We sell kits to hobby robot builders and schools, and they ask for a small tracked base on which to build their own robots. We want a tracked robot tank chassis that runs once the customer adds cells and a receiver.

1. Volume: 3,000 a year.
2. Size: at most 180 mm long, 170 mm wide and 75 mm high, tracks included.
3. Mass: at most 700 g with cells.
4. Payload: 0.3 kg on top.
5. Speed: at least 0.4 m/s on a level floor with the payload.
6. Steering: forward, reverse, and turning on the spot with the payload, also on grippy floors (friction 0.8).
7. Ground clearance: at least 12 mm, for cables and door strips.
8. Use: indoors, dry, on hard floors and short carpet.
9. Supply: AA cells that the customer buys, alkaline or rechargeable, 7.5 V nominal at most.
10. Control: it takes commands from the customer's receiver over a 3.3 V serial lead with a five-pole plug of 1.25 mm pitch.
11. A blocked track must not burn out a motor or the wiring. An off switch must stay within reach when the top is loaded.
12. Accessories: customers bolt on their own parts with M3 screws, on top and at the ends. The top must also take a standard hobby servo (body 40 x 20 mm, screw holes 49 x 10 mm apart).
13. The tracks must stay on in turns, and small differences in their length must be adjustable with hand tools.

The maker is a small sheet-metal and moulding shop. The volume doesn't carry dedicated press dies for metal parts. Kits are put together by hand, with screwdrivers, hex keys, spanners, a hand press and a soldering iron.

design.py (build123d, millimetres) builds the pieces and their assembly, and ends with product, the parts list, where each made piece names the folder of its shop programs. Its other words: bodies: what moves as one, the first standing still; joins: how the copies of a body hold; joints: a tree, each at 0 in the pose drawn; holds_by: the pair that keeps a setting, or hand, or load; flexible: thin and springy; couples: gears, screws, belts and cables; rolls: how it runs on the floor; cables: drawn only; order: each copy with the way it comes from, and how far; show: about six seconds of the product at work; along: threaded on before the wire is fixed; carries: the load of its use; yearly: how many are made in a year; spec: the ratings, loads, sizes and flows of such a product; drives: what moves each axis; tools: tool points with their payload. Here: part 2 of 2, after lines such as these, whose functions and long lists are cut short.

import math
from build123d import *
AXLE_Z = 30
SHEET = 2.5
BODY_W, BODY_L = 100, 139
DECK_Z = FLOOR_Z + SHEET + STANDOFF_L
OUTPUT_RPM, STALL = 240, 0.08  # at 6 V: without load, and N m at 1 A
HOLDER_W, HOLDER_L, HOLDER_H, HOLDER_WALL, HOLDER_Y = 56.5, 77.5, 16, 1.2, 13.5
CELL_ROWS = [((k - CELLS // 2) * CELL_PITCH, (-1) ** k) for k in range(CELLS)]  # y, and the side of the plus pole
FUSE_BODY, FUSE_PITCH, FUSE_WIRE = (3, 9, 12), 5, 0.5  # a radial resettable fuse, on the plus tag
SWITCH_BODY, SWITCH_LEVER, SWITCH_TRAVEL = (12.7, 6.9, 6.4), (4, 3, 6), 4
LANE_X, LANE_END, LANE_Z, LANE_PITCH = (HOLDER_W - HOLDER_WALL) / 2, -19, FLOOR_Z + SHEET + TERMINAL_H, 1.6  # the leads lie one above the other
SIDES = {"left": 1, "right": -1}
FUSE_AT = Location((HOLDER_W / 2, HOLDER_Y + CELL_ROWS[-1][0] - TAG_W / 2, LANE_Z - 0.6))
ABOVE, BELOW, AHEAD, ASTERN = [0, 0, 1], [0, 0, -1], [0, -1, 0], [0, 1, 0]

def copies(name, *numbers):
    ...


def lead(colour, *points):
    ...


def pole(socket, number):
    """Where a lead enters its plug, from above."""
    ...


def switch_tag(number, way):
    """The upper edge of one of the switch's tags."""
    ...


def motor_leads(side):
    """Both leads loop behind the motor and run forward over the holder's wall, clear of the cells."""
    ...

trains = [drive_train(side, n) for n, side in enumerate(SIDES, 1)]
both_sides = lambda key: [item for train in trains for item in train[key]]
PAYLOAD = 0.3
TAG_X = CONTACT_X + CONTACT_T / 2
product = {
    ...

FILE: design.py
    "bodies": {"frame": ["Tray-1"], **trains[0]["bodies"], **trains[1]["bodies"], "switch lever": ["Switch lever-1"]},
    "joins": [
        *both_sides("joins"),
        *[[name, "Tray-1", "press"] for name in (*copies("Board post", 1, 2, 3, 4), *copies("Holder nut", 1, 2))],
        ["Socket-1", "Driver board-1", "solder"],
        ["Plug-1", "Socket-1", "press"],
        ["Fuse-1", "Holder contacts-1", "solder"],
        *[[name, "Battery holder-1", "snap"] for name in copies("Cell", 1, 2, 3, 4, 5)],
    ],
    "joints": [
        *both_sides("joints"),
        {"name": "power", "type": "slide", "on": "frame", "moves": "switch lever", "at": [0, BODY_L / 2, AXLE_Z],
         "axis": [1, 0, 0], "range": [0, SWITCH_TRAVEL], "holds_by": ["Switch lever-1", "Switch-1"]},
    ],
    "couples": both_sides("couples"),
    "drives": [{"joint": f"{side} drive", "by": [f"Gearbox-{n}", f"Output shaft-{n}"], "rated": STALL / 4, "peak": STALL, "speed": 6 * OUTPUT_RPM, "brake": False}
               for n, side in enumerate(SIDES, 1)],
    "tools": [{"on": "Deck-1", "at": [0, 0, DECK_Z + SHEET], "payload_kg": PAYLOAD}],
    "carries": [{"on": ["Deck-1"], "newtons": round(PAYLOAD * 9.81)}],
    "rolls": {"along": [0, -1, 0], "wheels": [[f"{side} drive", f"Wheel-{n}"] for n, side in enumerate(SIDES, 1)]},
    # Battery rail: five AA cells, 6 to 7.5 V, 2 A at most; plus tag, fuse (holds 1.35 A, trips at 2.7), red lead, switch (3 A), red lead, XH plug (3 A); black lead back to the minus tag.
    # A P-channel MOSFET (IRFTS9342) behind the XH socket keeps reversed cells off the board.
    # Logic rail: 3.3 V, 30 mA, from the board's regulator; it feeds the controller and the receiver's socket (PicoBlade, 5 poles, 1 A).
    # The controller reads the battery rail through a divider: above 6 V it shortens the pulses to give the motors 6 V, and when the cells rest under 5 V it stops.
    # Left motor: 6 V, 1 A stalled; an H-bridge of two IRFTS9342 and two Si3456DDV MOSFETs (30 V, 5.8 A), PH plug 1 (2 A), red and black lead.
    # Right motor: 6 V, 1 A stalled; a second such bridge, PH plug 2, red and black lead.
    # Each leg of a bridge has one input and a UCC27511A gate driver, whose split outputs open one MOSFET before the other closes; in reset or under 4.2 V the bridges brake their motors.
    # The controller reads a 0.1 ohm shunt under each bridge, and rests a motor that has taken over 0.8 A for 2 s, or over 0.45 A on average for half a minute.
    # The switch in the rear wall is the stop: it cuts both rails. There are no brakes or encoders.
    # The holder's own leads are cut to 250 mm (red, to the switch) and 200 mm (black), so that it can move onto the deck; their slack isn't drawn.
    "cables": [
        lead("red", ((FUSE_AT * Location((FUSE_BODY[0] / 2, FUSE_PITCH, 0))).position, ABOVE), ((24.5, 49, 39.5), (-1, 0.3, 0)), ((10.5, 54, 38.5), (-1, 0.5, -0.3)), switch_tag(3, BELOW)),
        lead("red", switch_tag(2, ABOVE), ((-6, 53.5, 38.5), (-1, -0.5, 0.3)), ((-20, 50.5, 39.8), (-1, -0.2, 0)), ((-LANE_X, 42, LANE_Z + 3 * LANE_PITCH), AHEAD),
             ((-LANE_X, LANE_END, LANE_Z + 3 * LANE_PITCH), AHEAD), ((-23.5, -27, 41.2), (0.3, -1, 0)), ((-21.5, -36.5, 41.2), (0.3, -1, 0)), pole("battery", 1)),
        lead("black", ((-TAG_X, HOLDER_Y + CELL_ROWS[0][0], LANE_Z), AHEAD), ((1 - LANE_X, LANE_END - 2, LANE_Z), (0.3, -1, 0)), ((-20, -27, LANE_Z), (0.4, -1, 0.2)),
             ((-18.5, -34, 40), (0, -1, 0.2)), pole("battery", 2)),
        *motor_leads("left"),
        *motor_leads("right"),
    ],
    "order": [
        {"put": ["Tray-1"]},
        {"put": copies("Board post", 1, 2, 3, 4), "from": BELOW, "travel": 12},
        {"put": copies("Holder nut", 1, 2), "from": BELOW, "travel": 8},
        {"put": ["Switch-1", "Switch lever-1"], "from": AHEAD, "travel": 10},
        {"put": copies("Switch screw", 1, 2), "from": ASTERN, "travel": 10},
        *both_sides("gearmotor"),
        *both_sides("wheels"),
        {"group": "board", "steps": [
            {"put": ["Driver board-1"]},
            {"put": ["Socket-1", *copies("Motor socket", 1, 2)], "from": ABOVE, "travel": 8},
        ]},
        {"put": ["@board"], "from": ABOVE, "travel": 25},
        {"put": copies("Board screw", 1, 2, 3, 4), "from": ABOVE, "travel": 25},
        {"put": copies("Standoff", 1, 2, 3, 4), "from": ABOVE, "travel": 30},
        {"put": copies("Frame screw", 1, 2, 3, 4), "from": BELOW, "travel": 12},
        {"group": "holder", "steps": [{"put": ["Battery holder-1", "Holder contacts-1"]}, {"put": ["Fuse-1"], "from": [1, 0, 0], "travel": 8}]},
        {"put": ["@holder"], "from": ABOVE, "travel": 35},
        {"put": copies("Holder screw", 1, 2), "from": ABOVE, "travel": 35},
        {"put": ["Plug-1", *copies("Motor plug", 1, 2)], "from": ABOVE, "travel": 22},
        {"put": copies("Cell", 1, 2, 3, 4, 5), "from": ABOVE, "travel": 28},
        *[{"put": [f"Track-{n}"], "from": [s, 0, 0], "travel": 25} for n, s in enumerate(SIDES.values(), 1)],
        {"put": ["Deck-1"], "from": ABOVE, "travel": 25},  # once the idlers are set in their slots, with a spanner on their lock nuts
        {"put": copies("Frame screw", 5, 6, 7, 8), "from": ABOVE, "travel": 12},
    ],
    "show": [
        {"move": {"power": SWITCH_TRAVEL}, "seconds": 0.5},
        {"move": {"roll": 200}, "seconds": 2.5},
        {"move": {"roll": 0}, "seconds": 2.5},
        {"move": {"power": 0}, "seconds": 0.5},
    ],
    "spec": {"size": [157, 149, None], "grams": 565, "volts": 7.5},
}
